**Background**
Optics and sensor laboratories align parts in all six directions at once. They need a six-axis hexapod positioning stage that runs from our existing controller, which stands in its own case. It is a premium product; accuracy and service count for more than price.

**Goals**
- Travel from mid-position, one axis at a time: ±50 mm sideways both ways, ±25 mm in height, ±15° in both tilts, ±30° about the vertical.
- Speed: 60 mm/s and 700 mrad/s.
- Payload: 10 kg with the base level, 3 kg in any attitude, centre of gravity up to 100 mm above the platform's face.
- Position read in steps of 0.1 µm or finer.
- Without power, 15 N stays put on a level stage, and 10 kg sinks no faster than 20 mm/s.
- A clear way of 70 mm diameter through the middle at mid-travel.
- Users can see on the stage which way the axes point.

**Constraints**
- At most 14 kg, within a 420 mm circle (plugs included, cables apart), platform face at most 360 mm high at mid-travel.
- Tables have six M6 threads at (±150, 0) and (±75, ±125) mm, and 8 mm dowels at x = ±165 mm.
- Customers' fixtures use M6 on a 100 mm circle every 30° and in 100 mm squares, M8 on 180 and 230 mm circles, and 6 mm dowels on a 140 mm circle.
- The controller gives 24 V, 120 W continuous, through a four-pin M12 plug rated 4 A a pin. Logic-level motor commands, position signals and 5 V pass through a 78-pin D-sub. It has no motor power stages.
- Indoor use, IP20.
- 150 a year.
- The maker is an instrument builder with its own machining, sheet-metal work and assembly. Suppliers cover castings, mouldings, grinding, heat treatment, plating, circuit boards, drives and cables.

The designer's answer:

**What the travels ask of the legs**

I put the lower joints in three pairs, 147 mm out and 21 mm to either side, and the upper joints 91.7 mm out, with the pairs turned by 60°. The joint planes are 271.8 mm apart. Each leg then runs 95.8 mm sideways, is 288.2 mm long between joints and leans 19.4°.

Height asks for the most stroke: √(95.8² + 296.8²) − 288.2 = 23.7 mm. Tilt takes about 22.5 mm, sideways travel and yaw about 20 mm.

Sideways load sets the force. A 3 kg payload, with an estimated 4 kg of platform and leg share, pulls 69 N. The platform's force balance at mid-travel gives 1.03 N in the busiest leg per newton sideways, so about 70 N. A payload 118 mm above the joints shifts load between the legs, but hardly raises the highest. Raised by 25 mm the legs stand steeper and the busiest needs about 75 N. Lower joints only 120 mm out would need about 95 N there, with no margin left in the motor chosen below. The level 10 kg load needs (98 + 39) / 6 / 0.943 = 24 N at mid-travel. With the platform 50 mm to one side the legs must also hold 137 × 50 / 272 = 25 N sideways, which brings the busiest to about 47 N.

**Legs that change length**

Fixed legs on level slides would keep the motors in the base. But a 288.2 mm leg standing upright lifts the platform by only 16 mm, and the brief asks for 25 mm. More lean at the start would cost footprint. Telescopic legs reach it on these joint circles, so all six are alike and extend.

**One motor, one screw, no gears**

A motor beside the screw would need a belt or gears, and the legs of a pair start 42 mm apart. I set the motor in line, inside a 36 mm body.

- Force: 18 mN·m through a 1 mm lead at 85 % gives 0.018 × 2π × 0.85 / 0.001 = 96 N. A 2 mm lead would give 48 N, too little.
- Speed: 65 mm/s is 3,900 rpm. At 20 mN·m/A and 4.8 Ω the motor then needs 8.2 + 4.3 = 12.5 V of the 24 V.
- Resolution: 6,800 encoder lines give 27,200 counts a turn, or 0.037 µm.

A gearhead would add play and isn't needed. The bought parts are the 22 mm motor, encoder, bellows coupling, preloaded 8 × 1 ball screw and a pair of 726 angular-contact bearings for the thrust.

**A rod that may twist**

The platform's motion twists each leg. A keyed rod would need another bearing in a joint. I leave the rod unkeyed: it turns with the nut on the screw. An estimated 27° of twist shifts the length by 27/360 mm = 0.075 mm, which the controller must correct. The 17 mm rod is stainless steel, turned, ground and polished, and runs in a 15 mm long PTFE-lined bush.

**Cardan joints with offset pins**

The leg leans 17° across the platform's pin, and a 15° tilt brings that to 34°, since the leg itself then leans further. A ball joint can swing so far, but has running play or rubs under preload, and both spoil fine steps. I use cardan joints on preloaded needles.

Two 4 mm pins in one plane would cut each other, or need a spider with four stubs. Set 6 mm apart, both pass right through a small hardened block. The controller must include this offset. At 250 N, the estimated blow on an end stop, a fork pin sees 125 N × 3.6 mm / 6.28 mm³ = 72 MPa.

**Plates that carry the joints**

Separate joint brackets would add height and a tolerance at each of twelve places. Instead the pins lie in half-round seats cut into the base and platform, held by small caps. Pockets beside the seats take the fork cheeks as they swing.

Both plates are milled from 6061-T6 plate and nickel plated. At 150 a year a casting would save little, since seats, pockets and threads need milling anyway. The base is 348 mm across and 30 mm thick, the platform 260 mm and 18.2 mm; three scallops in each take out weight. Both have an 80 mm aperture.

The leg's round pieces are turned: forks in free-cutting steel, housing, carrier and tube in aluminium. Thread, pilot and bore then share one axis. Cover and connector panel are laser-cut sheet.

**Ends of travel and loss of power**

Hall switches in the tube trip at 25 ± 0.7 mm, beyond the 23.7 mm in use. Braking takes about 0.7 mm, so the leg stops by 26.4 mm, before the rubber buffers at 27 mm.

Brakes would lengthen every leg. I rely on screw friction, and a relay that shorts each motor. For 10 kg at mid-travel, 24 N turns the screw with about 3.2 mN·m. The shorted motor resists with 0.02² / 4.8 = 83 µN·m·s, which gives some 39 rad/s, or 6 mm/s.

**Power stages under the floor, cables in loops**

The controller has no power stages, so the base holds a ring-shaped driver board round the aperture, in a room 20 mm deep. Under the top recess 3 mm of metal remains. The M12 inlet uses two pins a pole: 5 A is 2.5 A a pin, where one pin would exceed its 4 A.

Each leg has one 7 mm cable, looped from its lower end to a plug in the base. No cable reaches the platform. The room between legs and aperture allows bends of only three cable diameters, so the cable must be a highly flexible type.

A 25 mm acetal cube stands on the base to carry the axis letters. It still lies loose and would drop off a stage on its side, so it must be screwed down before release.

**Assembly and service**

1. Build motor, coupling, bearings and screw into the carrier; add rod and switch board, then housing, lower fork, tube and upper fork.
2. Clamp a joint into each fork, then connect the cable and screw on its outlet.
3. Fit inlet, driver board, panel and cover to the base.
4. With each leg in a jig, clamp its lower pin. The inner caps lie under the forks, so their screws come from below.
5. Lower the platform onto the upper pins and tighten those caps through it.
6. Plug in, find the reference marks and measure the geometry.

A worn cable comes off with its plug and outlet: four small screws at the leg and two jack screws at the base.

**Check against the brief**

- Travel: met, each axis alone; 23.7 mm of stroke against 24.3 mm at the earliest switch.
- Speed: met. Sideways or up, no leg moves faster than the platform's 60 mm/s; in tilt the outermost joint, 91.7 mm from the axis, makes 0.7 × 91.7 = 64 mm/s, against 65. Yaw takes less.
- 10 kg level: met; about 47 N of 95 N in the busiest leg, with the platform 50 mm to one side.
- 3 kg in any attitude: about 70 N at mid-travel and 75 N raised, of 95 N; the other ends of travel are to be tested.
- Resolution: met, 0.037 µm against 0.1 µm.
- 15 N unpowered: to be tested. At mid-travel it needs 9.5 N a leg, or 1.5 mN·m of drag in each screw. On its side the stage needs several times that, and may creep.
- Sinking: to be tested; about 6 mm/s expected at mid-travel.
- Clear way: met, 80 mm through both plates, with the cable loops outside 70 mm.
- Axis directions: met once the cube is lettered and screwed down.
- Mass: met, 12 kg of 14 kg. Height: met, 320 mm of 360 mm. Footprint: met; the data plug reaches 190 mm from the centre, of 210 mm.
- Table and fixture holes: met. The base has 6.6 mm holes at the six M6 places, and an 8 mm hole and slot for the dowels at ±165 mm; the platform has M6 on the 100 mm circle and in 100 mm squares, M8 on 180 and 230 mm, and 6 mm dowel holes on 140 mm.
- Supply: met at rated load, 6 × 12.5 V × 0.9 A = 68 W plus driver losses, of 120 W. All six motors at their 2.3 A peak would lose 152 W in the windings alone, so the controller must limit acceleration; the legs can't start in turn, since the platform would leave its path.
- Signals and 5 V: the 78-pin D-sub is in place, but its pin allocation has still to be worked out.
- IP20: met; the gaps round the base's connectors are about 2 mm at most, where a 12.5 mm probe must stay out. Rods and joints are bare.
- Cost: not costed.

The cables are a weak spot: their bends are tight, and a leg may brush its loop by about 1 mm at the ends of travel. Both points are open: before release the loops must be re-laid clear of the legs, and the cable's life at these bends tested.

design.py (build123d, millimetres) builds the pieces and their assembly, and ends with product, the parts list, where each made piece names the folder of its shop programs. Its other words: bodies: what moves as one, the first standing still; joins: how the copies of a body hold; joints: a tree, each at 0 in the pose drawn; stops: copies that meet at the end of a range; loops: pins that close a linkage; couples: gears, screws, belts and cables; cables: drawn only; order: each copy with the way it comes from, and how far; show: about six seconds of the product at work; carries: the load of its use; yearly: how many are made in a year; spec: the ratings, loads, sizes and flows of such a product; drives: what moves each axis; tools: tool points with their payload. Part 1 of 2:

FILE: design.py
"""Six-axis hexapod positioning stage: six direct-drive ball-screw struts between offset cardan joints."""

from collections import namedtuple
from functools import cache
from math import acos, atan2, ceil, cos, degrees, radians, sin, sqrt, tan

from build123d import *


# ---- Axes. Lobe 0 points to -y; struts 1 and 2 stand on it, and the others follow anticlockwise.
HEIGHT = 320
LOBES = (0, 120, 240)
LOWER_OUT, UPPER_OUT, PAIR_HALF = 147, 91.7, 21  # joints: out along their lobe, and to either side
PIN_OFFSET = 6  # between the two pins of a cardan joint
TRAVEL_XY, TRAVEL_Z, TRAVEL_TILT, TRAVEL_YAW = 50, 25, 15, 30
STRUT_SPEED = 65  # mm/s; 700 mrad/s of the platform take 64
STROKE = 27  # of a strut, each way to its rubber buffers
SWITCH_STROKE = 25  # to the limit switches, which scatter by 0.7; the six travels take 23.6, and braking from full speed 0.7
SWITCH_REACH = 4.5  # a Hall switch trips when the middle of the magnet on its steel nut comes so near
POSE = (-6, -2, 0, -11, 1.7, 0)
CLOCKING = (-10, 62, -12, 40, 15, 94)  # where each carrier's thread comes tight in its housing

# ---- Fastenings and fits
PITCH = {2: 0.4, 2.5: 0.45, 3: 0.5, 4: 0.7, 6: 1, 8: 1.25}
CLEAR = {2: 2.4, 2.5: 2.9, 3: 3.4, 4: 4.5, 6: 6.6}
SUNK_HEAD = 5.6  # ISO 10642 M2.5
SINK = 0.2  # a countersunk head lies so far under the face
SLIP, PRESS, LEAD_IN = 0.03, 0.04, 0.4

# ---- Cardan joint
PIN_D, PLATE_PIN_L, FORK_PIN_L, SEAT_HALF = 4, 30, 35, 18
BLOCK_X, BLOCK_Y, BLOCK_R, BLOCK_SHOULDER, BOSS_D, BOSS_H = 21, 17, 5, 0.5, 9, 0.5  # x: along the fork's pin
NEEDLE_D, NEEDLE_L, NEEDLE_PRESS, PIN_WAY = 7, 7, 0.02, 4.4  # for needle cages K 4 x 7 x 7
FORK_GAP, PLATE_GAP = BLOCK_X + 0.06, BLOCK_Y + 0.06  # between the faces that take a block; the caps are pushed in to take up the play
CAP_GAP, CAP_H, CAP_W, CAP_T, CAP_CORNER = 0.3, 4.5, 16, 6.8, 1.2
CAP_RIDGE, CAP_SLOPE, CAP_SEAT, CAP_SPOT = 4, 30, 2.3, 5
CAP_AT, CAP_SCREW, CAP_THREAD = 12, 5, 7  # screws: along the pin, to either side of it, depth of their threads
FORK_CAP_AT, FORK_CAP_INNER, FORK_CAP_SPOT, FORK_CAP_THREAD = 14, 10.6, 4.2, 4.5
LONG_SEAT = 12.2  # from the pin to the heads of the screws that come through a plate
Pocket = namedtuple("Pocket", "width start reach back depth")  # the room into which a fork's cheek dips, measured from the pin
POCKET_R, POCKET_BEVEL, BEVEL_FROM, SLOT_EDGE = 5, 4, 12.5, 0.6

# ---- Base
BASE_D, BASE_T, BASE_EDGE, APERTURE = 348, 30, 0.8, 80
BASE_SCALLOP_R, BASE_SCALLOP_AT = 160, 292
RECESS_R, RECESS_DEPTH, RECESS_WAIST_R, RECESS_WAIST_AT, RECESS_CORNER = 127, 7, 100, 170, 12
RECESS_BEVEL = 4  # at the ends of the recess, where the cable outlets dip in
LABEL_AT, LABEL_TURN, LABEL_POCKET, LABEL_R, LABEL_DEPTH = 110, -30, (25, 50), 4.5, 0.3  # the type label's pocket
BASE_POCKET = Pocket(width=27, start=BEVEL_FROM, reach=35, back=PAIR_HALF + POCKET_R, depth=16)
MOUNT_HOLES = [(x * s, y) for s in (1, -1) for x, y in ((150, 0), (75, 125), (75, -125))]
MOUNT_BORE, MOUNT_BORE_DEPTH = 11, 20  # for ISO 4762 M6 x 30
LOCATE_D, LOCATE_AT, LOCATE_SLOT_AT = 8, 165, -164  # H7
EARTH_AT, EARTH_DEPTH = (60, 130), 8
RELIEF_D, RELIEF_DEPTH = 240, 0.5
ROOM_IN, ROOM_OUT, ROOM_TOP, ROOM_CORNER, TUNNEL_W = 94, 182, 20, 8, 72
BAY_FROM, BAY_TOP, BAY_CORNER = 123, 26, 5  # behind the data connector
COVER_D, COVER_T, COVER_SEAT, COVER_TONGUE, COVER_PLAY = 197, 2.5, 3, 87, 0.3  # its rim stays whole round the countersinks
COVER_SCREWS = [(r * cos(radians(a)), r * sin(radians(a))) for r, angles in ((43.5, range(30, 360, 60)), (94, (0, 45, 135, 180, 240, 300))) for a in angles]
COVER_SCREWS += [(39, 120), (-39, 120)]
COVER_THREAD = 5
PANEL_Y, PANEL_W, PANEL_H, PANEL_T, PANEL_Z = 137, 94, 28.5, 2, 15.5
PANEL_NOTCH_R = 9  # the panel's notch runs out in round corners
PANEL_SCREWS, PANEL_THREAD = [(x, z) for x in (-42.5, 42.5) for z in (6.5, 25)], 7.5
POWER_AT, M12, M12_PITCH = (0, 115), 12, 1  # IEC 61076-2-101, A-coded

# ---- Platform
TOP_D, TOP_T, TOP_EDGE = 260, 18.2, 0.5
TOP_SCALLOP_R, TOP_SCALLOP_AT = 110, 210
TOP_POCKET = Pocket(width=30, start=8.5, reach=31, back=21, depth=15)
M6_CIRCLE, M6_SQUARE, DOWEL_CIRCLE, DOWEL_D, DOWEL_DEPTH, DOWEL_VENT = 100, 100, 140, 6, 10, 3
M8_INNER, M8_OUTER, M8_BORE, M8_BORE_DEPTH = 180, 230, 11, 6.8
CHEVRON_AT, CHEVRON_W, CHEVRON_R, CHEVRON_DEPTH = (70, 100), 10, 4.5, 0.5
PIVOT_Z = HEIGHT - TOP_T

# ---- Strut, along z from the lower fork's pin
STRUT_D, TUBE_D, SEAM = 36, 31, 0.3
FORK_TOP, HOUSING_TOP, STEP_FROM, STEP_TO, STEP_R, TUBE_TOP, TUBE_EDGE = 33, 106, 145.2, 149.5, 4, 224, 0.8
FORK_CROTCH, FORK_FILLET = 9, 4
FORK_BORE, FORK_FLOOR, FORK_MOUTH, FORK_MOUTH_FROM = 18, 12, 25, 34
M30, M30_PITCH, M30_L, M30_RELIEF, RELIEF_L, PILOT_D, PILOT_L = 30, 1, 6, 28.4, 2, 30.2, 2
SPIGOT_L = PILOT_L + RELIEF_L + M30_L
HOUSING_BORE, HOUSING_THREAD = 29, 11.5
OUTLET_FLAT, OUTLET_W, OUTLET_FROM, OUTLET_STEP, OUTLET_TAB, OUTLET_CORNER = 14, 22, 9.5, 26.5, 3.5, 3
OUTLET_TILT, GLAND_AT, GLAND_THREAD = 17, (24.5, 19), 10  # gland: y and z on the outlet's face; M10 x 1
OUTLET_SCREW_X, OUTLET_SCREW_Z, OUTLET_SEAT, OUTLET_SPOT, OUTLET_THREAD = 8, (13, 29.7), 23.5, 4.3, 5.2
LEAD_HOLE, LEAD_HOLE_Z, LEAD_SPOT, LEAD_SPOT_DEPTH = 11, 18, 13.5, 1.1  # for the leads' connector, which the outlet shuts in
LEAD_SOCKET_L, LEAD_PLUG_D, LEAD_PLUG_IN, LEAD_PLUG_OUT = 8, 8.5, 5, 5
TUBE_SCREW_Z, TUBE_SCREW_ANGLES, TUBE_THREAD = 110, (30, 150, 270), 5
TUBE_SOCKET, TUBE_SOCKET_TO, TUBE_BORE, TUBE_SEAT, TUBE_LIP, TUBE_LIP_L = 32, 138, 27.4, 27, 26, 2
BUSH_D, BUSH_L, GUIDE_L, GUIDE_NOSE, GUIDE_NOSE_L, GUIDE_WAY = 19, 15, 18.5, 21.6, 4, 17.6
MOTOR_FACE, MOTOR_D, MOTOR_L, MOTOR_PILOT, MOTOR_CIRCLE, MOTOR_SHAFT, MOTOR_SHAFT_L = 84, 22, 34, 7, 12, 3, 13
MOTOR_SCREW_ANGLES = (30, 150, 270)
ENCODER_D, ENCODER_L, ENCODER_SCREW_AT = 19, 11, 7.3
CARRIER_D, CARRIER_FLOOR, CARRIER_BORE, CARRIER_TOP = 28, 3, 16.5, 130.5
SPANNER_HOLE, SPANNER_DEPTH, SPANNER_ANGLES = 4, 3.5, (210, 330)  # for a hook spanner DIN 1810 B
BEARING_Z, BEARING_BORE, BEARING_D, BEARING_W, BEARING_SPLIT = 114, 6, 19, 6, 10.2  # the rings slide into an H6 seat and onto an h5 journal, and are clamped
RING_Z = BEARING_Z + 2 * BEARING_W
M20, M20_PITCH, RING_L, RING_BORE, RING_SLOT, RING_SLOT_DEPTH = 20, 0.5, 5, 13, 3, 1.2
COUPLING_Z, COUPLING_D, COUPLING_L, COUPLING_HUB, KEY_HOLE = 90, 13, 18, 5, 4
COUPLING_SCREW_Z = (COUPLING_Z + COUPLING_HUB / 2, COUPLING_Z + COUPLING_L - COUPLING_HUB / 2)
SCREW_D, SCREW_LEAD, SCREW_TOP, JOURNAL_D, JOURNAL_FROM, SHAFT_FLAT = 8, 1, 211, 4, 101, 0.4
LOCKNUT_L = 3
CHANNEL_Y, CHANNEL_W, SWITCH_SCREW_Z = 11, 8.4, (100, 110)  # the switch board's bed
SWITCH_FROM, SWITCH_TO, SWITCH_W, SWITCH_T, SWITCH_PLUG_Z = 96, 208.5, 8, 1, 120

# ---- Rod and upper fork, measured from the upper fork's pin
YOKE_RIM, YOKE_CONE, YOKE_L, COLLAR_D, YOKE_CROTCH, YOKE_FILLET = 3.5, 18, 23.5, 24, 14, 5
ROD_SEAT, YOKE_SPOT, YOKE_SPOT_DEPTH, GRUB_ANGLES = 5, 8, 0.3, (0, 120, 240)
GRUB_AT = YOKE_L - ROD_SEAT / 2
ROD_D, ROD_L, BUFFER_CORD = 17, 81.5, 2
ROD_BORE, ROD_BORE_L, M14, M14_PITCH, M14_L, ROD_THREAD = 9, 64.5, 14, 1, 8.5, 9.5
ROD_PIN_HOLE, ROD_PIN_CIRCLE, ROD_PIN_DEPTH = 2.5, 11, 3  # for a face spanner
STOP_D, STOP_T, MAGNET_D, MAGNET_T = 21, 2, 20, 6
NUT_D, NUT_L, NUT_NOSE, NUT_FLATS, NUT_FLATS_L = 16, 15, 9, 14, 6
ROD_FOOT = YOKE_L - ROD_SEAT + ROD_L

# ---- Electrics in the base. D-sub shells to IEC 60807-3: size A for the struts, size D for data
BOARD_IN, BOARD_OUT, BOARD_T, BOARD_TOP, BOARD_TONGUE, BOARD_END = 97, 179, 1.6, 10, 68, 135
STANDOFFS = [(83 * cos(radians(90 + a + s)), 83 * sin(radians(90 + a + s))) for a in LOBES for s in (-14, 14)]
STANDOFF_THREAD = 6
INLET_Y, HEADER_Y, HEADER_PEG, HEADER_PEG_AT = 99, 108, 3, 4.32  # the 24 V header, a Micro-Fit 3.0 that faces the aperture: its mouth, its pins and its peg
SOCKET_OUT, SOCKET_SIDE, SOCKET_WINDOW, SOCKET_WINDOW_R = 69, 10, (27, 11), 3.2
SHELL_A, FLANGE_A, LOCKS_A = (24.6, 7.9), (39.2, 12.5), 33.3
SHELL_D, FLANGE_D, LOCKS_D, DATA_WINDOW, DATA_Z = (52.8, 10.9), (66.9, 15.4), 61.1, (55.5, 13.5), 17
SHELL_H, SHELL_WALL, UNC, UNC_PITCH, LOCK_HOLE, LOCK_H, LOCK_STUD, JACK_L = 6, 0.5, 2.85, 0.635, 3.2, 3.8, 7, 29  # 4-40 UNC
POST_D = 5.5  # the threaded posts behind a D-sub's flange
SHELL_PLAY = 0.2  # all round, between a D-sub's pin shell and the socket's nose in it
GLAND_L, GLAND_STUD, CRIMP_D, CRIMP_T, FERRULE_WALL = 9.5, 5, 13, 1.5, 1.25  # crimp flanges and their ferrules
HOOD_FROM, HOOD_SHOULDER, HOOD_TOP, FERRULE_TOP, CABLE_D, LEAD_D = 7, 31, 45, 52.5, 7, 6.5
PLUG_FROM, PLUG_TOP, PLUG_D, PLUG_ARM, PLUG_TURN = 5, 48, 15, 26, 112  # the angled power plug
# Each strut cable's loop in its lobe, from gland to hood: sideways, outward, up. No bend has a radius under three diameters
CABLE_LOOPS = [
    [(26, 92, 54), (33, 82, 71), (43, 82, 93), (51, 82, 115), (51, 74, 137), (40, 63, 149), (24, 49, 148), (12, 42, 134), (8, 46, 111), (9, 63, 91)],
    [(22, 91, 55), (16, 83, 74), (8, 90, 96), (1, 103, 121), (-3, 99, 141), (-3, 83, 153), (2, 64, 152), (8, 51, 138), (11, 50, 115), (10, 61, 94)],
    [(23, 91, 53), (19, 82, 71), (11, 88, 94), (7, 105, 120), (7, 103, 143), (8, 87, 157), (10, 66, 156), (12, 51, 140), (13, 51, 114), (11, 63, 92)],
    [(28, 90, 49), (34, 81, 62), (38, 82, 82), (36, 88, 107), (31, 87, 130), (21, 74, 144), (9, 59, 143), (1, 50, 130), (0, 51, 110), (8, 65, 88)],
    [(23, 89, 55), (24, 81, 74), (29, 86, 98), (31, 90, 121), (33, 83, 141), (29, 69, 151), (20, 53, 149), (9, 44, 135), (2, 48, 113), (7, 64, 90)],
    [(26, 89, 58), (26, 83, 80), (17, 92, 104), (5, 100, 128), (4, 94, 149), (8, 75, 161), (12, 56, 157), (14, 44, 139), (13, 47, 112), (11, 61, 93)],
]
CUBE, CUBE_AT, CUBE_HOLE = 25, (-90, -60), 5

UP, DOWN = (Align.CENTER, Align.CENTER, Align.MIN), (Align.CENTER, Align.CENTER, Align.MAX)
X, Y, Z = Vector(1, 0, 0), Vector(0, 1, 0), Vector(0, 0, 1)


# ================================================================ kinematics
def turned(point, angle):
    return Vector(point).rotate(Axis.Z, angle)


def facing(point, normal):
    """A place at point whose z is normal."""
    return Plane(Vector(point), z_dir=Vector(normal)).location


def spot(place, x=0, y=0, z=0):
    return (place * Pos(x, y, z)).position


def way(place, x=0, y=0, z=0):
    return spot(place, x, y, z) - place.position


# A seat has its origin on the pin, x along the pin and z out of the plate; +y is where the fork's cheek dips in.
SIDES = [(lobe, side) for lobe in LOBES for side in (-1, 1)]
BASE_SEATS = [Plane(turned((side * PAIR_HALF, -LOWER_OUT, BASE_T), lobe), turned(-side * Y, lobe), Z).location for lobe, side in SIDES]
TOP_SEATS = [Plane(turned((-side * PAIR_HALF, -UPPER_OUT, 0), lobe + 60 * side), turned(X, lobe), -Z).location for lobe, side in SIDES]
SOCKETS = [Plane(turned((side * SOCKET_SIDE, -SOCKET_OUT, ROOM_TOP), lobe), turned(Y, lobe), Z).location for lobe, side in SIDES]
DATA_PORT = Plane((0, PANEL_Y, DATA_Z), -X, Y).location


def platform_place(pose):
    x, y, z, u, v, w = pose
    return Pos(x, y, PIVOT_Z + z) * Rot(0, 0, w) * Rot(0, v, 0) * Rot(u, 0, 0)


class Strut:
    """The places of one strut's links for a pose of the platform: the inverse kinematics, with the joints' offsets."""

    def __init__(self, index, pose):
        self.n, (self.lobe, self.side) = index + 1, SIDES[index]
        self.base_seat, self.top_seat = BASE_SEATS[index], platform_place(pose) * TOP_SEATS[index]
        foot, head = self.base_seat.position, self.top_seat.position
        base_pin, top_pin = turned(Y, self.lobe), way(self.top_seat, x=1)
        along = (head - foot).normalized()
        for _ in range(6):
            low, high = ((along - pin * along.dot(pin)).normalized() for pin in (base_pin, top_pin))
            lower, upper = foot + low * PIN_OFFSET, head - high * PIN_OFFSET
            along = (upper - lower).normalized()
        self.along, self.length = along, (upper - lower).length
        self.lower_block = Plane(lower, base_pin.cross(low), low).location
        self.body = Plane(lower, base_pin.cross(low), along).location
        self.carrier = self.body * Rot(0, 0, CLOCKING[index])
        self.yoke = Plane(upper, top_pin.cross(high), -along).location
        self.upper_block = Plane(upper, top_pin.cross(high), -high).location
        self.rod = self.yoke * Pos(0, 0, ROD_FOOT) * Rot(180, 0, 0)
        self.gland = self.body * Pos(0, *GLAND_AT) * Rot(OUTLET_TILT - 90, 0, 0)


STRUTS = [Strut(k, POSE) for k in range(6)]
MID_LENGTH = Strut(0, (0,) * 6).length
SWITCH_ZERO = round(MID_LENGTH - ROD_FOOT - STOP_T - MAGNET_T / 2, 1)  # the magnet at mid stroke


# ================================================================ features
def bore(d, depth):
    Cylinder(d / 2, depth, align=DOWN, mode=Mode.SUBTRACT)


def drilled(d, depth, angle=118):
    """A blind hole with the drill's point."""
    bore(d, depth)
    with Locations((0, 0, -depth)):
        Cone(0, d / 2, d / 2 / tan(radians(angle / 2)), align=DOWN, mode=Mode.SUBTRACT)


def tapped(d, depth):
    """A blind thread, drilled two and a half pitches deeper."""
    bore(d, depth)
    bore(d - PITCH[d], depth + 2.5 * PITCH[d])


def lead_in(d, size):
    """A chamfer at the mouth of a bore."""
    Cone(d / 2 - size, d / 2 + size, 2 * size, align=DOWN, mode=Mode.SUBTRACT)


def countersunk(depth):
    bore(CLEAR[2.5], depth)
    with Locations((0, 0, -SUNK_HEAD / 2 - SINK)):
        Cone(0, 4, 4, align=UP, mode=Mode.SUBTRACT)


def radial(r, z, angles):
    """Places on a round wall, their z pointing outward."""
    return [Rot(0, 0, a) * Pos(r, 0, z) * Rot(0, 90, 0) for a in angles]


def section(points, rounds=(), radius=0):
    """Half the section of a turned piece from (diameter, z) points; the corners in rounds take the radius."""
    with BuildSketch(Plane.XZ) as half:
        Polygon(*[(d / 2, z) for d, z in points], align=None)
        if rounds:
            fillet([half.vertices().sort_by_distance((d / 2, z, 0))[0] for d, z in rounds], radius)
    return half.sketch


def sleeve(inner, outer, z0, z1, edge=0):
    """The points of a plain ring, with its outer edges broken."""
    if not edge:
        return [(inner, z0), (outer, z0), (outer, z1), (inner, z1)]
    return [(inner, z0), (outer - 2 * edge, z0), (outer, z0 + edge), (outer, z1 - edge), (outer - 2 * edge, z1), (inner, z1)]


def spigot(shoulder, sense):
    """From a shoulder outward: pilot, relief and M30 x 1 thread."""
    steps = [(PILOT_D - SLIP, 0), (PILOT_D - SLIP, PILOT_L), (M30_RELIEF, PILOT_L), (M30_RELIEF, PILOT_L + RELIEF_L), (M30, PILOT_L + RELIEF_L), (M30, SPIGOT_L - 0.7), (M30 - 1.4, SPIGOT_L)]
    return [(d, shoulder + sense * z) for d, z in steps]


@cache
def pin_seat():
    """The half-round seat of a plate pin, as a ball mill leaves it."""
    with BuildPart() as seat:
        Cylinder(PIN_D / 2, 2 * SEAT_HALF, rotation=(0, 90, 0))
        with GridLocations(2 * SEAT_HALF, 0, 2, 1):
            Sphere(PIN_D / 2, rotation=(0, 90, 0))
    return seat.part


def pocket_head(size, start=BEVEL_FROM, grow=0):
    with BuildSketch() as head:
        with Locations((0, (start + size.reach) / 2)):
            RectangleRounded(size.width + 2 * grow, size.reach - start + 2 * grow, POCKET_R + grow)
    return head.sketch


def pocket_slot(size, grow=0):
    with BuildSketch() as slot:
        with Locations((0, (size.reach - size.back) / 2)):
            RectangleRounded(PLATE_GAP + 2 * grow, size.reach + size.back + 2 * grow, POCKET_R + grow)
    return slot.sketch


def joint_pocket(size):
    """In a seat's plane: the slot for the block, and the wider room for the cheek."""
    slot, head = pocket_slot(size), pocket_head(size, size.start)
    with BuildSketch() as pocket:
        add([slot, head])
    return pocket.sketch


@cache
def joint_room(size):
    outline = joint_pocket(size)
    bevels = [(POCKET_BEVEL, pocket_head(size), pocket_head(size, grow=POCKET_BEVEL)), (SLOT_EDGE, pocket_slot(size), pocket_slot(size, SLOT_EDGE))]
    with BuildPart() as room:
        extrude(outline, -size.depth)
        for depth, foot, rim in bevels:
            loft([Pos(0, 0, -depth) * foot.face(), rim.face()], ruled=True)
    return room.part


def cap_holes(seat, ends=(-1, 1), z=0, at=CAP_AT):
    return [seat * Pos(end * at, y, z) for end in ends for y in (-CAP_SCREW, CAP_SCREW)]


def outer_end(index):
    """The end of a base pin that points away from the centre."""
    return SIDES[index][1]


def d_shape(size, grow=0):
    with BuildSketch() as shape:
        Trapezoid(size[0] + 0.8 + 2.4 * grow, size[1] + 2 * grow, 80, rotation=180)
        fillet(shape.vertices(), 2.3 + grow)
    return shape.sketch


# ================================================================ base
def base_outline():
    with BuildSketch() as outline:
        Circle(BASE_D / 2)
        with PolarLocations(BASE_SCALLOP_AT, 3, 90):
            Circle(BASE_SCALLOP_R, mode=Mode.SUBTRACT)
        with Locations((0, PANEL_Y)):
            Rectangle(PANEL_W, 10, align=(Align.CENTER, Align.MAX))
            RectangleRounded(PANEL_W + 2 * PANEL_NOTCH_R, 30, PANEL_NOTCH_R, align=(Align.CENTER, Align.MIN), mode=Mode.SUBTRACT)
    return outline.sketch


def recess_outline():
    with BuildSketch() as outline:
        with Locations(Rot(0, 0, 90)):
            Circle(RECESS_R)
        with PolarLocations(RECESS_WAIST_AT, 3, 90):
            Circle(RECESS_WAIST_R, mode=Mode.SUBTRACT)
        fillet(outline.vertices(), RECESS_CORNER)
    return outline.sketch


def recess_end(grow=0):
    """The end of the recess on lobe 0, from one of its corners to the other."""
    r, waist = RECESS_R - RECESS_CORNER, RECESS_WAIST_R + RECESS_CORNER
    half = 60 - degrees(acos((r ** 2 + RECESS_WAIST_AT ** 2 - waist ** 2) / (2 * r * RECESS_WAIST_AT)))
    with BuildSketch() as end:
        SlotArc(Edge.make_circle(r, start_angle=270 - half, end_angle=270 + half), 2 * (RECESS_CORNER + grow))
    return end.sketch


def recess_bevel():
    foot, rim = recess_end(-1), recess_end(RECESS_BEVEL)
    with BuildPart() as bevel:
        loft([Pos(0, 0, -RECESS_BEVEL - 1) * foot.face(), rim.face()], ruled=True)
    return bevel.part


def label_outline():
    with BuildSketch() as outline:
        with PolarLocations(LABEL_AT, 1, LABEL_TURN):
            RectangleRounded(*LABEL_POCKET, LABEL_R)
    return outline.sketch


def keyhole(d, width, end, corner):
    """A disc with a tongue toward the data connector."""
    with BuildSketch() as outline:
        with Locations(Rot(0, 0, 90)):
            Circle(d / 2)
        Rectangle(width, end, align=(Align.CENTER, Align.MIN))
        fillet(outline.vertices().filter_by_position(Axis.Y, 1, d / 2), corner)
    return outline.sketch


def room_outline():
    return keyhole(ROOM_OUT, TUNNEL_W, PANEL_Y + 20, ROOM_CORNER)


def cover_seat_outline():
    return keyhole(COVER_D, COVER_TONGUE, PANEL_Y + 20, ROOM_CORNER)


def bay_outline():
    with BuildSketch() as outline:
        with Locations((0, BAY_FROM)):
            RectangleRounded(TUNNEL_W, 30, BAY_CORNER, align=(Align.CENTER, Align.MIN))
    return outline.sketch


def make_base():
    outline, recess, room, seat, bay = base_outline(), recess_outline(), room_outline(), cover_seat_outline(), bay_outline()
    pocket, groove = joint_room(BASE_POCKET), pin_seat()
    bevel, label = recess_bevel(), label_outline()
    with BuildPart() as base:
        extrude(outline, BASE_T)
        chamfer(base.edges().filter_by(Plane.XY), BASE_EDGE)
        extrude(Pos(0, 0, BASE_T) * recess, -RECESS_DEPTH, mode=Mode.SUBTRACT)
        with Locations(*[Pos(0, 0, BASE_T) * Rot(0, 0, lobe) for lobe in LOBES]):
            add(bevel, mode=Mode.SUBTRACT)
        extrude(Pos(0, 0, BASE_T) * label, -LABEL_DEPTH, mode=Mode.SUBTRACT)
        # Underside: relief, cover seat and the room for the driver board round the aperture's wall
        extrude(room, ROOM_TOP, mode=Mode.SUBTRACT)
        Cylinder(ROOM_IN / 2, ROOM_TOP, align=UP)
        extrude(bay, BAY_TOP, mode=Mode.SUBTRACT)
        extrude(seat, COVER_SEAT, mode=Mode.SUBTRACT)
        Cylinder(RELIEF_D / 2, RELIEF_DEPTH, align=UP, mode=Mode.SUBTRACT)
        Cylinder(APERTURE / 2, BASE_T, align=UP, mode=Mode.SUBTRACT)
        with Locations((0, 0, BASE_T - RECESS_DEPTH)):
            lead_in(APERTURE, BASE_EDGE)
        with Locations(*[facing((x, y, COVER_SEAT), -Z) for x, y in COVER_SCREWS]):
            tapped(2.5, COVER_THREAD)
        with Locations(*[facing((x, y, ROOM_TOP), -Z) for x, y in STANDOFFS]):
            tapped(3, STANDOFF_THREAD)
        # Lower joints; the inner caps lie under the forks and are screwed from below
        with Locations(*BASE_SEATS):
            add(pocket, mode=Mode.SUBTRACT)
            add(groove, mode=Mode.SUBTRACT)
        with Locations(*[hole for k, place in enumerate(BASE_SEATS) for hole in cap_holes(place, [outer_end(k)])]):
            tapped(2.5, CAP_THREAD)
        with Locations(*[hole for k, place in enumerate(BASE_SEATS) for hole in cap_holes(place, [-outer_end(k)])]):
            bore(CLEAR[2.5], BASE_T)
            with Locations((0, 0, -LONG_SEAT)):
                bore(CAP_SPOT, BASE_T)
        # Connectors
        with BuildSketch(Plane.XY.offset(ROOM_TOP)):
            with Locations(*[Pos(0, 0, -ROOM_TOP) * place for place in SOCKETS]):
                RectangleRounded(*SOCKET_WINDOW, SOCKET_WINDOW_R)
                with GridLocations(LOCKS_A, 0, 2, 1):
                    Circle(LOCK_HOLE / 2)
        extrude(amount=BASE_T, mode=Mode.SUBTRACT)
        with Locations((*POWER_AT, BASE_T)):
            bore(M12, BASE_T)
        with Locations(*[facing((x, PANEL_Y, z), Y) for x, z in PANEL_SCREWS]):
            tapped(3, PANEL_THREAD)
        # Mounting, locating and earth holes
        with Locations(*[(x, y, BASE_T) for x, y in MOUNT_HOLES]):
            bore(CLEAR[6], BASE_T)
            bore(MOUNT_BORE, MOUNT_BORE_DEPTH)
        with BuildSketch():
            with Locations((LOCATE_AT, 0)):
                Circle(LOCATE_D / 2)
            SlotCenterPoint((-BASE_D / 2, 0), (LOCATE_SLOT_AT, 0), LOCATE_D)
        extrude(amount=BASE_T, mode=Mode.SUBTRACT)
        with Locations((*EARTH_AT, BASE_T)):
            tapped(4, EARTH_DEPTH)
    return base.part


def cover_outline():
    return keyhole(COVER_D - 2 * COVER_PLAY, COVER_TONGUE - 2 * COVER_PLAY, PANEL_Y - COVER_PLAY, ROOM_CORNER + COVER_PLAY)


def make_bottom_cover():
    outline = cover_outline()
    with BuildPart() as cover:
        extrude(outline, COVER_T)
        Cylinder(APERTURE / 2, COVER_T, align=UP, mode=Mode.SUBTRACT)
        with Locations(*[facing((x, y, 0), -Z) for x, y in COVER_SCREWS]):
            countersunk(COVER_T)
    return cover.part


def panel_outline():
    """Seen from behind the base, about the data connector's centre."""
    window = d_shape(DATA_WINDOW)
    with BuildSketch() as outline:
        with Locations((0, PANEL_Z - DATA_Z)):
            RectangleRounded(PANEL_W, PANEL_H, 1)
        add(window, mode=Mode.SUBTRACT)
        with GridLocations(LOCKS_D, 0, 2, 1):
            Circle(LOCK_HOLE / 2, mode=Mode.SUBTRACT)
        with Locations(*[(x, z - DATA_Z) for x, z in PANEL_SCREWS]):
            Circle(CLEAR[3] / 2, mode=Mode.SUBTRACT)
    return outline.sketch


def make_connector_panel():
    outline = panel_outline()
    with BuildPart() as panel:
        extrude(outline, PANEL_T)
    return panel.part


def make_axis_cube():
    with BuildPart() as cube:
        Box(CUBE, CUBE, CUBE, align=UP)
        with Locations(facing((0, -CUBE / 2, CUBE / 2), -Y)):
            bore(CUBE_HOLE, CUBE)
    return cube.part


# ================================================================ platform
M6_HOLES = [turned((r, 0, 0), a + 30 * k) for r, a in ((M6_CIRCLE / 2, 0), (M6_SQUARE / sqrt(2), 15)) for k in range(12)]
M8_HOLES = [turned((0, y, 0), lobe) for y in (-M8_INNER / 2, M8_OUTER / 2) for lobe in LOBES]
DOWEL_HOLES = [turned((0, -DOWEL_CIRCLE / 2, 0), lobe) for lobe in LOBES]


def platform_outline():
    with BuildSketch() as outline:
        with Locations(Rot(0, 0, -90)):
            Circle(TOP_D / 2)
        with PolarLocations(TOP_SCALLOP_AT, 3, -90):
            Circle(TOP_SCALLOP_R, mode=Mode.SUBTRACT)
    return outline.sketch


def chevron(apex):
    """A V-shaped groove that opens toward +y."""
    half, top = CHEVRON_W / sqrt(2), TOP_D / 2 + CHEVRON_W
    outer, inner = top - apex + half, top - apex - half
    with BuildSketch() as groove:
        Polygon((0, apex - half), (outer, top), (inner, top), (0, apex + half), (-inner, top), (-outer, top), align=None)
        fillet(groove.vertices().filter_by_position(Axis.X, -1, 1), CHEVRON_R)
    return groove.sketch


def make_platform():
    outline, grooves = platform_outline(), [chevron(apex) for apex in CHEVRON_AT]
    pocket, groove = joint_room(TOP_POCKET), pin_seat()
    with BuildPart() as platform:
        extrude(outline, TOP_T)
        Cylinder(APERTURE / 2, TOP_T, align=UP, mode=Mode.SUBTRACT)
        chamfer(platform.edges().filter_by(Plane.XY), TOP_EDGE)
        for lobe in LOBES:
            for shape in grooves:
                extrude(Pos(0, 0, TOP_T) * Rot(0, 0, lobe) * shape, -CHEVRON_DEPTH, mode=Mode.SUBTRACT)
        # Upper joints
        with Locations(*TOP_SEATS):
            add(pocket, mode=Mode.SUBTRACT)
            add(groove, mode=Mode.SUBTRACT)
        with Locations(*[hole for place in TOP_SEATS for hole in cap_holes(place)]):
            bore(CLEAR[2.5], TOP_T)
            with Locations((0, 0, -LONG_SEAT)):
                bore(CAP_SPOT, TOP_T)
        # The user's holes
        with Locations(*[p + Z * TOP_T for p in M6_HOLES]):
            bore(6, TOP_T)
        with Locations(*[p + Z * TOP_T for p in DOWEL_HOLES]):
            bore(DOWEL_D, DOWEL_DEPTH)
            drilled(DOWEL_D - 0.2, DOWEL_DEPTH + 1, 140)
            bore(DOWEL_VENT, TOP_T)
        with Locations(*[facing(p, -Z) for p in M8_HOLES]):
            bore(8, TOP_T)
            bore(M8_BORE, M8_BORE_DEPTH)
    return platform.part


# ================================================================ cardan joint
def block_roof(width):
    """A slope of the block: where it leaves the barrel, and its shoulder."""
    corner = (width / 2 - BOSS_H, -BLOCK_SHOULDER)
    angle = atan2(corner[1], corner[0]) + acos(BLOCK_R / Vector(corner).length)
    return (BLOCK_R * cos(angle), BLOCK_R * sin(angle)), corner


def block_profile(width):
    """Seen along one pin, which is the origin; the other pin lies PIN_OFFSET below."""
    ((x, y), corner), foot = block_roof(width), -PIN_OFFSET - BLOCK_R
    with BuildSketch() as profile:
        with BuildLine():
            Polyline((-x, y), (-corner[0], corner[1]), (-corner[0], foot), (corner[0], foot), corner, (x, y))
            ThreePointArc((x, y), (0, BLOCK_R), (-x, y))
        make_face()
    return profile.sketch


FORK_PIN_PLANE, PLATE_PIN_PLANE = Plane.YZ, Plane((0, 0, -PIN_OFFSET), X, Y)
BLOCK_ENDS = [plane.location * Rot(flip, 0, 0) * Pos(0, 0, length / 2) for plane, length in ((FORK_PIN_PLANE, BLOCK_X), (PLATE_PIN_PLANE, BLOCK_Y)) for flip in (0, 180)]


def make_joint_block():
    upper, lower = block_profile(BLOCK_Y), block_profile(BLOCK_X)
    with BuildPart() as block:
        extrude(FORK_PIN_PLANE * upper, BLOCK_X / 2, both=True)
        extrude(PLATE_PIN_PLANE * lower, BLOCK_Y / 2, both=True, mode=Mode.INTERSECT)
        with Locations(*BLOCK_ENDS):
            Cylinder(BOSS_D / 2, BOSS_H, align=DOWN)
            bore(PIN_WAY, BLOCK_X)
            bore(NEEDLE_D, NEEDLE_L)
            lead_in(NEEDLE_D, SEAM)
    return block.part


def cap_roof():
    """A cap seen along its pin: a ridge, two slopes and the pin's seat."""
    eaves = CAP_H - (CAP_W / 2 + 1 - CAP_RIDGE) * tan(radians(CAP_SLOPE))
    with BuildSketch(Plane.YZ) as roof:
        Polygon((-CAP_W / 2 - 1, CAP_GAP), (CAP_W / 2 + 1, CAP_GAP), (CAP_W / 2 + 1, eaves), (CAP_RIDGE, CAP_H), (-CAP_RIDGE, CAP_H), (-CAP_W / 2 - 1, eaves), align=None)
        Circle(PIN_D / 2, mode=Mode.SUBTRACT)
    return roof.sketch


def plate_cap_outline():
    with BuildSketch() as outline:
        with Locations((CAP_AT, 0)):
            Rectangle(CAP_T, CAP_W)
        chamfer(outline.vertices().group_by(Axis.X)[-1], CAP_CORNER)
    return outline.sketch


def fork_cap_outline():
    with BuildSketch() as outline:
        with Locations(Rot(0, 0, 180)):
            Circle(STRUT_D / 2)
        with Locations((FORK_CAP_INNER, 0)):
            Rectangle(STRUT_D, CAP_W, align=(Align.MIN, Align.CENTER), mode=Mode.INTERSECT)
    return outline.sketch


def pin_cap(outline, at, hole, spot_face=0):
    roof = cap_roof()
    with BuildPart() as cap:
        extrude(outline, CAP_H)
        extrude(roof, STRUT_D, both=True, mode=Mode.INTERSECT)
        with Locations(*cap_holes(Location(), [1], CAP_H, at)):
            bore(hole, CAP_H)
            if spot_face:
                bore(spot_face, CAP_H - CAP_SEAT)
    return cap.part


def make_base_cap():
    return pin_cap(plate_cap_outline(), CAP_AT, CLEAR[2.5], CAP_SPOT)


def make_tapped_cap():
    return pin_cap(plate_cap_outline(), CAP_AT, 2.5)


def make_fork_cap():
    return pin_cap(fork_cap_outline(), FORK_CAP_AT, CLEAR[2], FORK_CAP_SPOT)


def cheeks(crotch, radius):
    """Cuts the end of a round body down to two cheeks, with the pin's seat and the caps' threads."""
    with BuildSketch(Plane.XZ) as slot:
        RectangleRounded(FORK_GAP, 2 * crotch, radius)
    with BuildSketch(Plane.YZ) as flanks:
        with GridLocations(CAP_W + STRUT_D, 0, 2, 1):
            RectangleRounded(STRUT_D, 2 * crotch, radius)
        Circle(PIN_D / 2)
    for cut in (slot, flanks):
        extrude(cut.sketch, STRUT_D, both=True, mode=Mode.SUBTRACT)
    with Locations(*cap_holes(Rot(180, 0, 0), at=FORK_CAP_AT)):
        tapped(2, FORK_CAP_THREAD)


# ================================================================ strut
FORK_END = FORK_TOP + SPIGOT_L
FORK_OUTSIDE = [(STRUT_D, 0), (STRUT_D, FORK_TOP - SEAM), (STRUT_D - 2 * SEAM, FORK_TOP), *spigot(FORK_TOP, 1)]
FORK_INSIDE = [(FORK_MOUTH + 2 * LEAD_IN, FORK_END), (FORK_MOUTH, FORK_END - LEAD_IN), (FORK_MOUTH, FORK_MOUTH_FROM), (FORK_BORE + 3, FORK_MOUTH_FROM), (FORK_BORE, FORK_MOUTH_FROM - 1.5)]
OUTLET_HOLES = [facing((x, OUTLET_FLAT, z), Y) for z in OUTLET_SCREW_Z for x in (-OUTLET_SCREW_X, OUTLET_SCREW_X)]
LEAD_WAY = facing((0, OUTLET_FLAT, LEAD_HOLE_Z), Y)
LEAD_SEAT = LEAD_WAY * Pos(0, 0, -LEAD_SPOT_DEPTH)


def make_lower_fork():
    half = section([(0, 0), *FORK_OUTSIDE, *FORK_INSIDE, (FORK_BORE, FORK_FLOOR), (0, FORK_FLOOR)])
    with BuildPart() as fork:
        revolve(half, Axis.Z)
        cheeks(FORK_CROTCH, FORK_FILLET)
        with Locations((0, OUTLET_FLAT, 0)):
            Box(STRUT_D, STRUT_D, FORK_TOP, align=(Align.CENTER, Align.MIN, Align.MIN), mode=Mode.SUBTRACT)
        with Locations(*OUTLET_HOLES):
            tapped(2, OUTLET_THREAD)
        with Locations(LEAD_WAY):
            bore(LEAD_HOLE, OUTLET_FLAT)
            bore(LEAD_SPOT, LEAD_SPOT_DEPTH)
    return fork.part


def outlet_profile():
    """Seen along the fork's pin: a wedge that lets the cable out level, and a thin tab."""
    face = lambda z: GLAND_AT[0] - (z - GLAND_AT[1]) * tan(radians(OUTLET_TILT))
    tab, top = OUTLET_FLAT + OUTLET_TAB, FORK_TOP - SEAM
    return [(OUTLET_FLAT, OUTLET_FROM), (face(OUTLET_FROM), OUTLET_FROM), (face(OUTLET_STEP), OUTLET_STEP), (tab, OUTLET_STEP), (tab, top), (OUTLET_FLAT, top)]


def make_cable_outlet():
    with BuildPart() as outlet:
        with BuildSketch(Plane.YZ):
            Polygon(*outlet_profile(), align=None)
        extrude(amount=OUTLET_W / 2, both=True)
        fillet(outlet.edges().filter_by(Axis.Y).group_by(Axis.Z)[0], OUTLET_CORNER)
        with Locations(Pos(0, *GLAND_AT) * Rot(OUTLET_TILT - 90, 0, 0)):
            bore(GLAND_THREAD, OUTLET_W)
        with Locations(*OUTLET_HOLES):
            Cylinder(CLEAR[2] / 2, OUTLET_W, align=UP, mode=Mode.SUBTRACT)
        with Locations(*[hole * Pos(0, 0, OUTLET_SEAT - OUTLET_FLAT) for hole in OUTLET_HOLES[:2]]):
            Cylinder(OUTLET_SPOT / 2, OUTLET_W, align=UP, mode=Mode.SUBTRACT)
    return outlet.part


def housing_mouth(end, sense):
    """From an end of the motor housing inward: pilot bore and M30 x 1 thread."""
    steps = [(PILOT_D + 2 * SEAM, 0), (PILOT_D, SEAM), (PILOT_D, PILOT_L + 1), (M30, PILOT_L + 1), (M30, HOUSING_THREAD), (HOUSING_BORE, HOUSING_THREAD)]
    return [(d, end + sense * z) for d, z in steps]


def make_motor_housing():
    outside = sleeve(0, STRUT_D, FORK_TOP, HOUSING_TOP, SEAM)[1:-1]
    half = section([*outside, *housing_mouth(HOUSING_TOP, -1), *housing_mouth(FORK_TOP, 1)[::-1]])
    with BuildPart() as housing:
        revolve(half, Axis.Z)
    return housing.part


CARRIER_SPIGOT = TUBE_SOCKET - SLIP
CARRIER_OUTSIDE = [(CARRIER_D - 2 * LEAD_IN, MOTOR_FACE), (CARRIER_D, MOTOR_FACE + LEAD_IN), (CARRIER_D, HOUSING_TOP - SPIGOT_L), *spigot(HOUSING_TOP, -1)[::-1],
                   (CARRIER_SPIGOT, HOUSING_TOP), (CARRIER_SPIGOT, CARRIER_TOP - 1), (CARRIER_SPIGOT - 2, CARRIER_TOP)]
RING_RELIEF, RING_RELIEF_L = M20 + 0.2, 1.5
RING_RELIEF_Z = RING_Z + 0.5 - RING_RELIEF_L
CARRIER_MOUTH = [(M20 + 2 * LEAD_IN, CARRIER_TOP), (M20, CARRIER_TOP - LEAD_IN)]
BEARING_SEAT = [(M20 - M20_PITCH, RING_RELIEF_Z), (BEARING_D, RING_RELIEF_Z - 1), (BEARING_D, BEARING_Z)]
CARRIER_INSIDE = [*CARRIER_MOUTH, (M20, RING_Z + 0.5), (RING_RELIEF, RING_Z + 0.5), (RING_RELIEF, RING_RELIEF_Z), *BEARING_SEAT,
                  (CARRIER_BORE, BEARING_Z), (CARRIER_BORE, MOTOR_FACE + CARRIER_FLOOR), (MOTOR_PILOT, MOTOR_FACE + CARRIER_FLOOR), (MOTOR_PILOT, MOTOR_FACE)]
MOTOR_HOLES = [Rot(0, 0, a) * Pos(MOTOR_CIRCLE / 2, 0, 0) for a in MOTOR_SCREW_ANGLES]
SWITCH_HOLES = [facing((0, CHANNEL_Y, z), Y) for z in SWITCH_SCREW_Z]


def make_drive_carrier():
    half = section(CARRIER_OUTSIDE + CARRIER_INSIDE)
    with BuildPart() as carrier:
        revolve(half, Axis.Z)
        with Locations(*[Pos(0, 0, MOTOR_FACE + CARRIER_FLOOR) * hole for hole in MOTOR_HOLES]):
            bore(CLEAR[2], CARRIER_FLOOR)
        # Channel for the switch board and its lead
        with Locations((0, CHANNEL_Y, 0)):
            Box(CHANNEL_W, STRUT_D, TUBE_TOP, align=(Align.CENTER, Align.MIN, Align.MIN), mode=Mode.SUBTRACT)
        with Locations(*SWITCH_HOLES):
            bore(2, CHANNEL_Y)
        with Locations(*radial(CARRIER_SPIGOT / 2, TUBE_SCREW_Z, TUBE_SCREW_ANGLES)):
            tapped(2.5, TUBE_THREAD)
        with Locations(*radial(CARRIER_SPIGOT / 2, TUBE_SCREW_Z, SPANNER_ANGLES)):
            drilled(SPANNER_HOLE, SPANNER_DEPTH)
        # The motor shaft's flat is turned to face this hole, and the key reaches the coupling's lower set screw through it
        with Locations(*radial(STRUT_D / 2, COUPLING_SCREW_Z[0], [270])):
            bore(KEY_HOLE, STRUT_D / 2)
    return carrier.part


def make_bearing_ring():
    half = section(sleeve(RING_BORE, M20, 0, RING_L, LEAD_IN))
    with BuildPart() as ring:
        revolve(half, Axis.Z)
        with Locations((0, 0, RING_L)):
            Box(2 * M20, RING_SLOT, RING_SLOT_DEPTH, align=DOWN, mode=Mode.SUBTRACT)
    return ring.part


GUIDE_Z = TUBE_TOP - GUIDE_L
TUBE_STEP = [(STRUT_D, STEP_FROM), (TUBE_D, STEP_TO)]
TUBE_OUTSIDE = [(STRUT_D - 2 * SEAM, HOUSING_TOP), (STRUT_D, HOUSING_TOP + SEAM), *TUBE_STEP, (TUBE_D, TUBE_TOP - TUBE_EDGE), (TUBE_D - 2 * TUBE_EDGE, TUBE_TOP)]
TUBE_INSIDE = [(TUBE_SOCKET + 2 * SEAM, HOUSING_TOP), (TUBE_SOCKET, HOUSING_TOP + SEAM), (TUBE_SOCKET, TUBE_SOCKET_TO), (TUBE_BORE, TUBE_SOCKET_TO + 4), (TUBE_BORE, GUIDE_Z + GUIDE_NOSE_L - 1),
               (TUBE_SEAT, GUIDE_Z + GUIDE_NOSE_L), (TUBE_SEAT, TUBE_TOP - TUBE_LIP_L), (TUBE_LIP, TUBE_TOP - TUBE_LIP_L), (TUBE_LIP, TUBE_TOP - SEAM), (TUBE_LIP + 2 * SEAM, TUBE_TOP)]


def make_guide_tube():
    half = section(TUBE_OUTSIDE + TUBE_INSIDE[::-1], TUBE_STEP, STEP_R)
    with BuildPart() as tube:
        revolve(half, Axis.Z)
        with Locations(*radial(STRUT_D / 2, TUBE_SCREW_Z, TUBE_SCREW_ANGLES)):
            countersunk(STRUT_D / 4)
    return tube.part


GUIDE_D, GUIDE_SHOULDER = TUBE_SEAT - SLIP, GUIDE_L - TUBE_LIP_L
GUIDE_OUTSIDE = [(GUIDE_NOSE - 2 * LEAD_IN, 0), (GUIDE_NOSE, LEAD_IN), (GUIDE_NOSE, GUIDE_NOSE_L), (GUIDE_D, GUIDE_NOSE_L), (GUIDE_D, GUIDE_SHOULDER - 0.6), (GUIDE_D - 0.5, GUIDE_SHOULDER),
                 (TUBE_LIP - 0.1, GUIDE_SHOULDER), (TUBE_LIP - 0.1, GUIDE_L - SEAM), (TUBE_LIP - 0.1 - 2 * SEAM, GUIDE_L)]
GUIDE_INSIDE = [(BUSH_D + 2 * SEAM, GUIDE_L), (BUSH_D, GUIDE_L - SEAM), (BUSH_D, GUIDE_L - BUSH_L), (GUIDE_WAY, GUIDE_L - BUSH_L), (GUIDE_WAY, 0)]


def make_bush_carrier():
    """Closes the guide tube and carries the rod's bush; its nose steadies the switch board, and the buffers meet its two faces."""
    half = section(GUIDE_OUTSIDE + GUIDE_INSIDE)
    with BuildPart() as carrier:
        revolve(half, Axis.Z)
    return carrier.part


def make_rod():
    outside = sleeve(0, ROD_D - SLIP, 0, ROD_L, LEAD_IN)[1:]
    half = section([*outside, (0, ROD_BORE_L), (ROD_BORE, ROD_BORE_L), (ROD_BORE, M14_L + 2.5), (M14 - M14_PITCH, M14_L + 2.5), (M14 - M14_PITCH, M14_L), (M14, M14_L), (M14, 0)])
    with BuildPart() as rod:
        revolve(half, Axis.Z)
        with Locations((0, 0, ROD_L)):
            tapped(4, ROD_THREAD)
            with PolarLocations(ROD_PIN_CIRCLE / 2, 2):
                drilled(ROD_PIN_HOLE, ROD_PIN_DEPTH)
    return rod.part


def make_stop_ring():
    half = section(sleeve(M14 + 0.1, STOP_D, 0, STOP_T))
    with BuildPart() as ring:
        revolve(half, Axis.Z)
    return ring.part


YOKE_OUTSIDE = [(STRUT_D, 0), (STRUT_D, YOKE_RIM), (COLLAR_D, YOKE_CONE), (COLLAR_D, YOKE_L - TOP_EDGE), (COLLAR_D - 2 * TOP_EDGE, YOKE_L)]
YOKE_INSIDE = [(ROD_D + 2 * TOP_EDGE, YOKE_L), (ROD_D, YOKE_L - TOP_EDGE), (ROD_D, YOKE_L - ROD_SEAT), (CLEAR[4], YOKE_L - ROD_SEAT)]
YOKE_SCREW_AT = YOKE_CROTCH + YOKE_SPOT_DEPTH


def make_upper_fork():
    half = section([(CLEAR[4], 0), *YOKE_OUTSIDE, *YOKE_INSIDE])
    with BuildPart() as fork:
        revolve(half, Axis.Z)
        cheeks(YOKE_CROTCH, YOKE_FILLET)
        Cylinder(YOKE_SPOT / 2, YOKE_SCREW_AT, align=UP, mode=Mode.SUBTRACT)
        with Locations(*radial(COLLAR_D / 2, GRUB_AT, GRUB_ANGLES)):
            bore(2, COLLAR_D / 4)
    return fork.part


# ================================================================ circuit boards
def driver_outline():
    disc = keyhole(BOARD_OUT, BOARD_TONGUE, BOARD_END, ROOM_CORNER)
    with BuildSketch() as outline:
        add(disc)
        Circle(BOARD_IN / 2, mode=Mode.SUBTRACT)
    return outline.sketch

def make_driver_board():
    outline = driver_outline()
    with BuildPart() as board:
        extrude(outline, BOARD_T)
        with Locations(*[(x, y, BOARD_T) for x, y in STANDOFFS]):
            bore(3.2, BOARD_T)
        with Locations((0, HEADER_Y - HEADER_PEG_AT, BOARD_T)):
            bore(HEADER_PEG, BOARD_T)
    return board.part


def switch_outline():
    """Its y runs along the strut."""
    with BuildSketch() as outline:
        with Locations((0, (SWITCH_FROM + SWITCH_TO) / 2)):
            RectangleRounded(SWITCH_W, SWITCH_TO - SWITCH_FROM, 1)
    return outline.sketch


def make_switch_board():
    outline = switch_outline()
    with BuildPart() as board:
        extrude(outline, SWITCH_T)
        with Locations(*[(0, z, SWITCH_T) for z in SWITCH_SCREW_Z]):
            bore(2.2, SWITCH_T)
    return board.part


# ================================================================ bought parts
def hexagon(across, z, height, mode=Mode.ADD):
    with BuildSketch(Plane.XY.offset(z)) as flats:
        RegularPolygon(across / 2, 6, major_radius=False)
    extrude(flats.sketch, height, mode=mode)


def round_part(points):
    half = section(points)
    with BuildPart() as part:
        revolve(half, Axis.Z)
    return part.part


def socket_screw(d, length, head, key):
    """head: its (diameter, z) points from the shank outward and up."""
    top, tip = head[-1][1], 0.12 * d
    half = section([(0, -length), (d - 2 * tip, -length), (d, tip - length), *head, (0, top)])
    with BuildPart() as screw:
        revolve(half, Axis.Z)
        hexagon(key, top, -0.45 * d, Mode.SUBTRACT)
    return screw.part


def make_cap_screw(d, length):  # ISO 4762
    head, key = {2: (3.8, 1.5), 2.5: (4.5, 2), 3: (5.5, 2.5)}[d]
    return socket_screw(d, length, [(d, 0), (head, 0), (head, 0.9 * d), (head - 0.16 * d, d)], key)


def make_button_screw(d, length):  # ISO 7380
    head, key = {3: (5.7, 2), 4: (7.6, 2.5)}[d]
    return socket_screw(d, length, [(d, 0), (head, 0), (head, 0.08 * d), (0.91 * head, 0.22 * d), (0.7 * head, 0.42 * d), (0.43 * head, 0.55 * d)], key)


def make_pan_screw():  # ISO 7045 M2 x 4
    return socket_screw(2, 4, [(2, 0), (4, 0), (4, 0.7), (2.4, 1.6)], 1.3)


def make_sunk_screw(length):  # ISO 10642 M2.5
    return socket_screw(2.5, length, [(2.5, (2.5 - SUNK_HEAD) / 2), (SUNK_HEAD, 0)], 1.5)


def make_set_screw(d, length):  # ISO 4026
    return socket_screw(d, length, [(d, 0)], d / 2 - 0.1)


def make_pin(length):  # ISO 8734
    return round_part(sleeve(0, PIN_D, -length / 2, length / 2, 0.4))


def make_needle_set():  # DIN 5405-1; cage and needles as one ring
    return round_part(sleeve(PIN_D + SLIP, NEEDLE_D + NEEDLE_PRESS, -NEEDLE_L, -0.2))


def make_rod_bush():  # ISO 3547; its bore as it is once pressed in and sized with a mandrel
    return round_part(sleeve(ROD_D + SLIP, BUSH_D + PRESS, 0, BUSH_L, SEAM))


def make_buffer():  # ISO 3601, as it sits stretched on the rod
    with BuildPart() as buffer:
        Torus((ROD_D - SLIP - PRESS + BUFFER_CORD) / 2, BUFFER_CORD / 2)
    return buffer.part


def make_lead_socket():
    body, flange, floor = LEAD_HOLE - SLIP, LEAD_SPOT - 0.5, LEAD_PLUG_IN - LEAD_SOCKET_L
    return round_part([(0, floor), (LEAD_PLUG_D, floor), (LEAD_PLUG_D, -LEAD_SOCKET_L), (body - 1, -LEAD_SOCKET_L), (body, 0.5 - LEAD_SOCKET_L), (body, 0), (flange, 0), (flange, 1), (0, 1)])


def make_lead_plug():
    return round_part(sleeve(0, LEAD_PLUG_D - SLIP, -LEAD_SOCKET_L - LEAD_PLUG_OUT, LEAD_PLUG_IN - LEAD_SOCKET_L, LEAD_IN))


def make_ring_magnet():
    return round_part(sleeve(NUT_D + 0.1, MAGNET_D, -MAGNET_T, 0))


def make_inner_ring():
    return round_part(sleeve(BEARING_BORE, BEARING_SPLIT, 0, BEARING_W))


def make_outer_ring():
    return round_part(sleeve(BEARING_SPLIT + 0.05, BEARING_D, 0, BEARING_W, 0.5))


def make_locknut():  # ISO 4035 M6 x 0.5
    cones = section([(BEARING_BORE, 0), (10, 0), (12.2, 0.9), (12.2, LOCKNUT_L - 0.9), (10, LOCKNUT_L), (BEARING_BORE, LOCKNUT_L)])
    with BuildPart() as nut:
        hexagon(10, 0, LOCKNUT_L)
        revolve(cones, Axis.Z, mode=Mode.INTERSECT)
    return nut.part


def shaft_flat(d, z, length):
    with Locations((0, SHAFT_FLAT - d / 2, z)):
        Box(d, d, length, align=(Align.CENTER, Align.MAX, Align.MIN), mode=Mode.SUBTRACT)


THREAD_FROM = BEARING_Z - LOCKNUT_L - 2


def make_ball_screw():  # with its journal, locknut thread and collar as supplied
    half = section([(0, JOURNAL_FROM), (JOURNAL_D - 2 * SEAM, JOURNAL_FROM), (JOURNAL_D, JOURNAL_FROM + SEAM), (JOURNAL_D, THREAD_FROM), (BEARING_BORE, THREAD_FROM), (BEARING_BORE, RING_Z), (SCREW_D + 1, RING_Z),
                    (SCREW_D + 1, RING_Z + 3), (SCREW_D, RING_Z + 3), (SCREW_D, SCREW_TOP - 0.5), (SCREW_D - 1, SCREW_TOP), (0, SCREW_TOP)])
    with BuildPart() as screw:
        revolve(half, Axis.Z)
        shaft_flat(JOURNAL_D, JOURNAL_FROM, THREAD_FROM - JOURNAL_FROM - 1)
    return screw.part


def make_ball_nut():
    way_through = SCREW_D + 0.05
    half = section([(way_through, -NUT_L), (NUT_D - 0.6, -NUT_L), (NUT_D, 0.3 - NUT_L), (NUT_D, 0), (M14, 0), (M14, NUT_NOSE - 0.5), (M14 - 1, NUT_NOSE), (way_through, NUT_NOSE)])
    with BuildPart() as nut:
        revolve(half, Axis.Z)
        with Locations((0, 0, -NUT_L)), PolarLocations(NUT_FLATS / 2, 2):
            Box(NUT_D, NUT_D, NUT_FLATS_L, align=(Align.MIN, Align.CENTER, Align.MIN), mode=Mode.SUBTRACT)
    return nut.part


def make_coupling():  # its H7 bores slide onto h6 shafts
    folds = [(COUPLING_D - 1 - 3 * (k % 2), COUPLING_HUB + k * (COUPLING_L - 2 * COUPLING_HUB) / 10) for k in range(11)]
    half = section([(MOTOR_SHAFT, LEAD_IN), (MOTOR_SHAFT + 2 * LEAD_IN, 0), (COUPLING_D, 0), (COUPLING_D, COUPLING_HUB), *folds, (COUPLING_D, COUPLING_L - COUPLING_HUB), (COUPLING_D, COUPLING_L),
                    (JOURNAL_D + 2 * LEAD_IN, COUPLING_L), (JOURNAL_D, COUPLING_L - LEAD_IN), (JOURNAL_D, COUPLING_L / 2), (MOTOR_SHAFT, COUPLING_L / 2)])
    with BuildPart() as coupling:
        revolve(half, Axis.Z)
        for z in COUPLING_SCREW_Z:
            with Locations(*radial(COUPLING_D / 2, z - COUPLING_Z, [270])):
                bore(3, COUPLING_D / 2)
    return coupling.part


ROTOR_D, MOTOR_END, MOTOR_THREAD = 11, 6, 4.5
ENCODER_HOLES = [Pos(x, 0, -MOTOR_L) * Rot(180, 0, 0) for x in (-ENCODER_SCREW_AT, ENCODER_SCREW_AT)]


def make_motor_stator():
    shaft, room = MOTOR_SHAFT + SLIP, ROTOR_D + 0.6
    half = section([(shaft, -MOTOR_L), (MOTOR_D - 1, -MOTOR_L), (MOTOR_D, 0.5 - MOTOR_L), (MOTOR_D, -0.5), (MOTOR_D - 1, 0), (MOTOR_PILOT - SLIP, 0), (MOTOR_PILOT - SLIP, 1.5), (shaft, 1.5),
                    (shaft, -MOTOR_END), (room, -MOTOR_END), (room, MOTOR_END - MOTOR_L), (shaft, MOTOR_END - MOTOR_L)])
    with BuildPart() as stator:
        revolve(half, Axis.Z)
        with Locations(*MOTOR_HOLES, *ENCODER_HOLES):
            bore(2, MOTOR_THREAD)
        # Keyed socket for the windings and Hall sensors
        with Locations((0, -MOTOR_D / 2 - 0.8, 6 - MOTOR_L)):
            Box(8, 3.4, 5)
    return stator.part


def make_motor_rotor():
    with BuildPart() as rotor:
        with Locations((0, 0, MOTOR_SHAFT_L)):
            Cylinder(MOTOR_SHAFT / 2, MOTOR_SHAFT_L + MOTOR_L + 7, align=DOWN)
        chamfer(rotor.edges().filter_by(GeomType.CIRCLE), SEAM)
        with Locations((0, 0, -MOTOR_L / 2)):
            Cylinder(ROTOR_D / 2, MOTOR_L - 2 * MOTOR_END - 0.1)
        shaft_flat(MOTOR_SHAFT, 4, MOTOR_SHAFT_L)
    return rotor.part


def make_encoder():
    with BuildPart() as encoder:
        Cylinder(ENCODER_D / 2, ENCODER_L, align=DOWN)
        bore(11, 8)
        with GridLocations(2 * ENCODER_SCREW_AT, 0, 2, 1):
            bore(2.2, ENCODER_L)
        # Keyed socket
        with Locations((0, 0, -ENCODER_L)):
            Box(8, 4, 3, align=DOWN)
    return encoder.part


def make_code_disc():
    hub = MOTOR_SHAFT + SLIP
    return round_part([(hub, -6), (10, -6), (10, -5.4), (6, -5.4), (6, -1), (hub, -1)])


def make_gland():
    """A threaded crimp flange; its hexagon ferrule grips the cable's shield and jacket."""
    half = section([(CABLE_D, -GLAND_STUD), (GLAND_THREAD, -GLAND_STUD), (GLAND_THREAD, 0), (CRIMP_D, 0), (CRIMP_D, CRIMP_T), (CABLE_D, CRIMP_T)])
    with BuildPart() as gland:
        hexagon(CABLE_D + 2 * FERRULE_WALL, CRIMP_T, GLAND_L - CRIMP_T)
        revolve(half, Axis.Z)
        Cylinder(CABLE_D / 2, 2 * GLAND_L, mode=Mode.SUBTRACT)
    return gland.part


def d_sub(flange, locks, depth):
    """Flange and threaded posts of a board-mounted D-sub, behind z = 0."""
    with BuildSketch() as plate:
        RectangleRounded(*flange, 1.5)
    extrude(plate.sketch, -1)
    with GridLocations(locks, 0, 2, 1):
        Cylinder(POST_D / 2, depth, align=DOWN)
        bore(UNC, LOCK_STUD - 1)
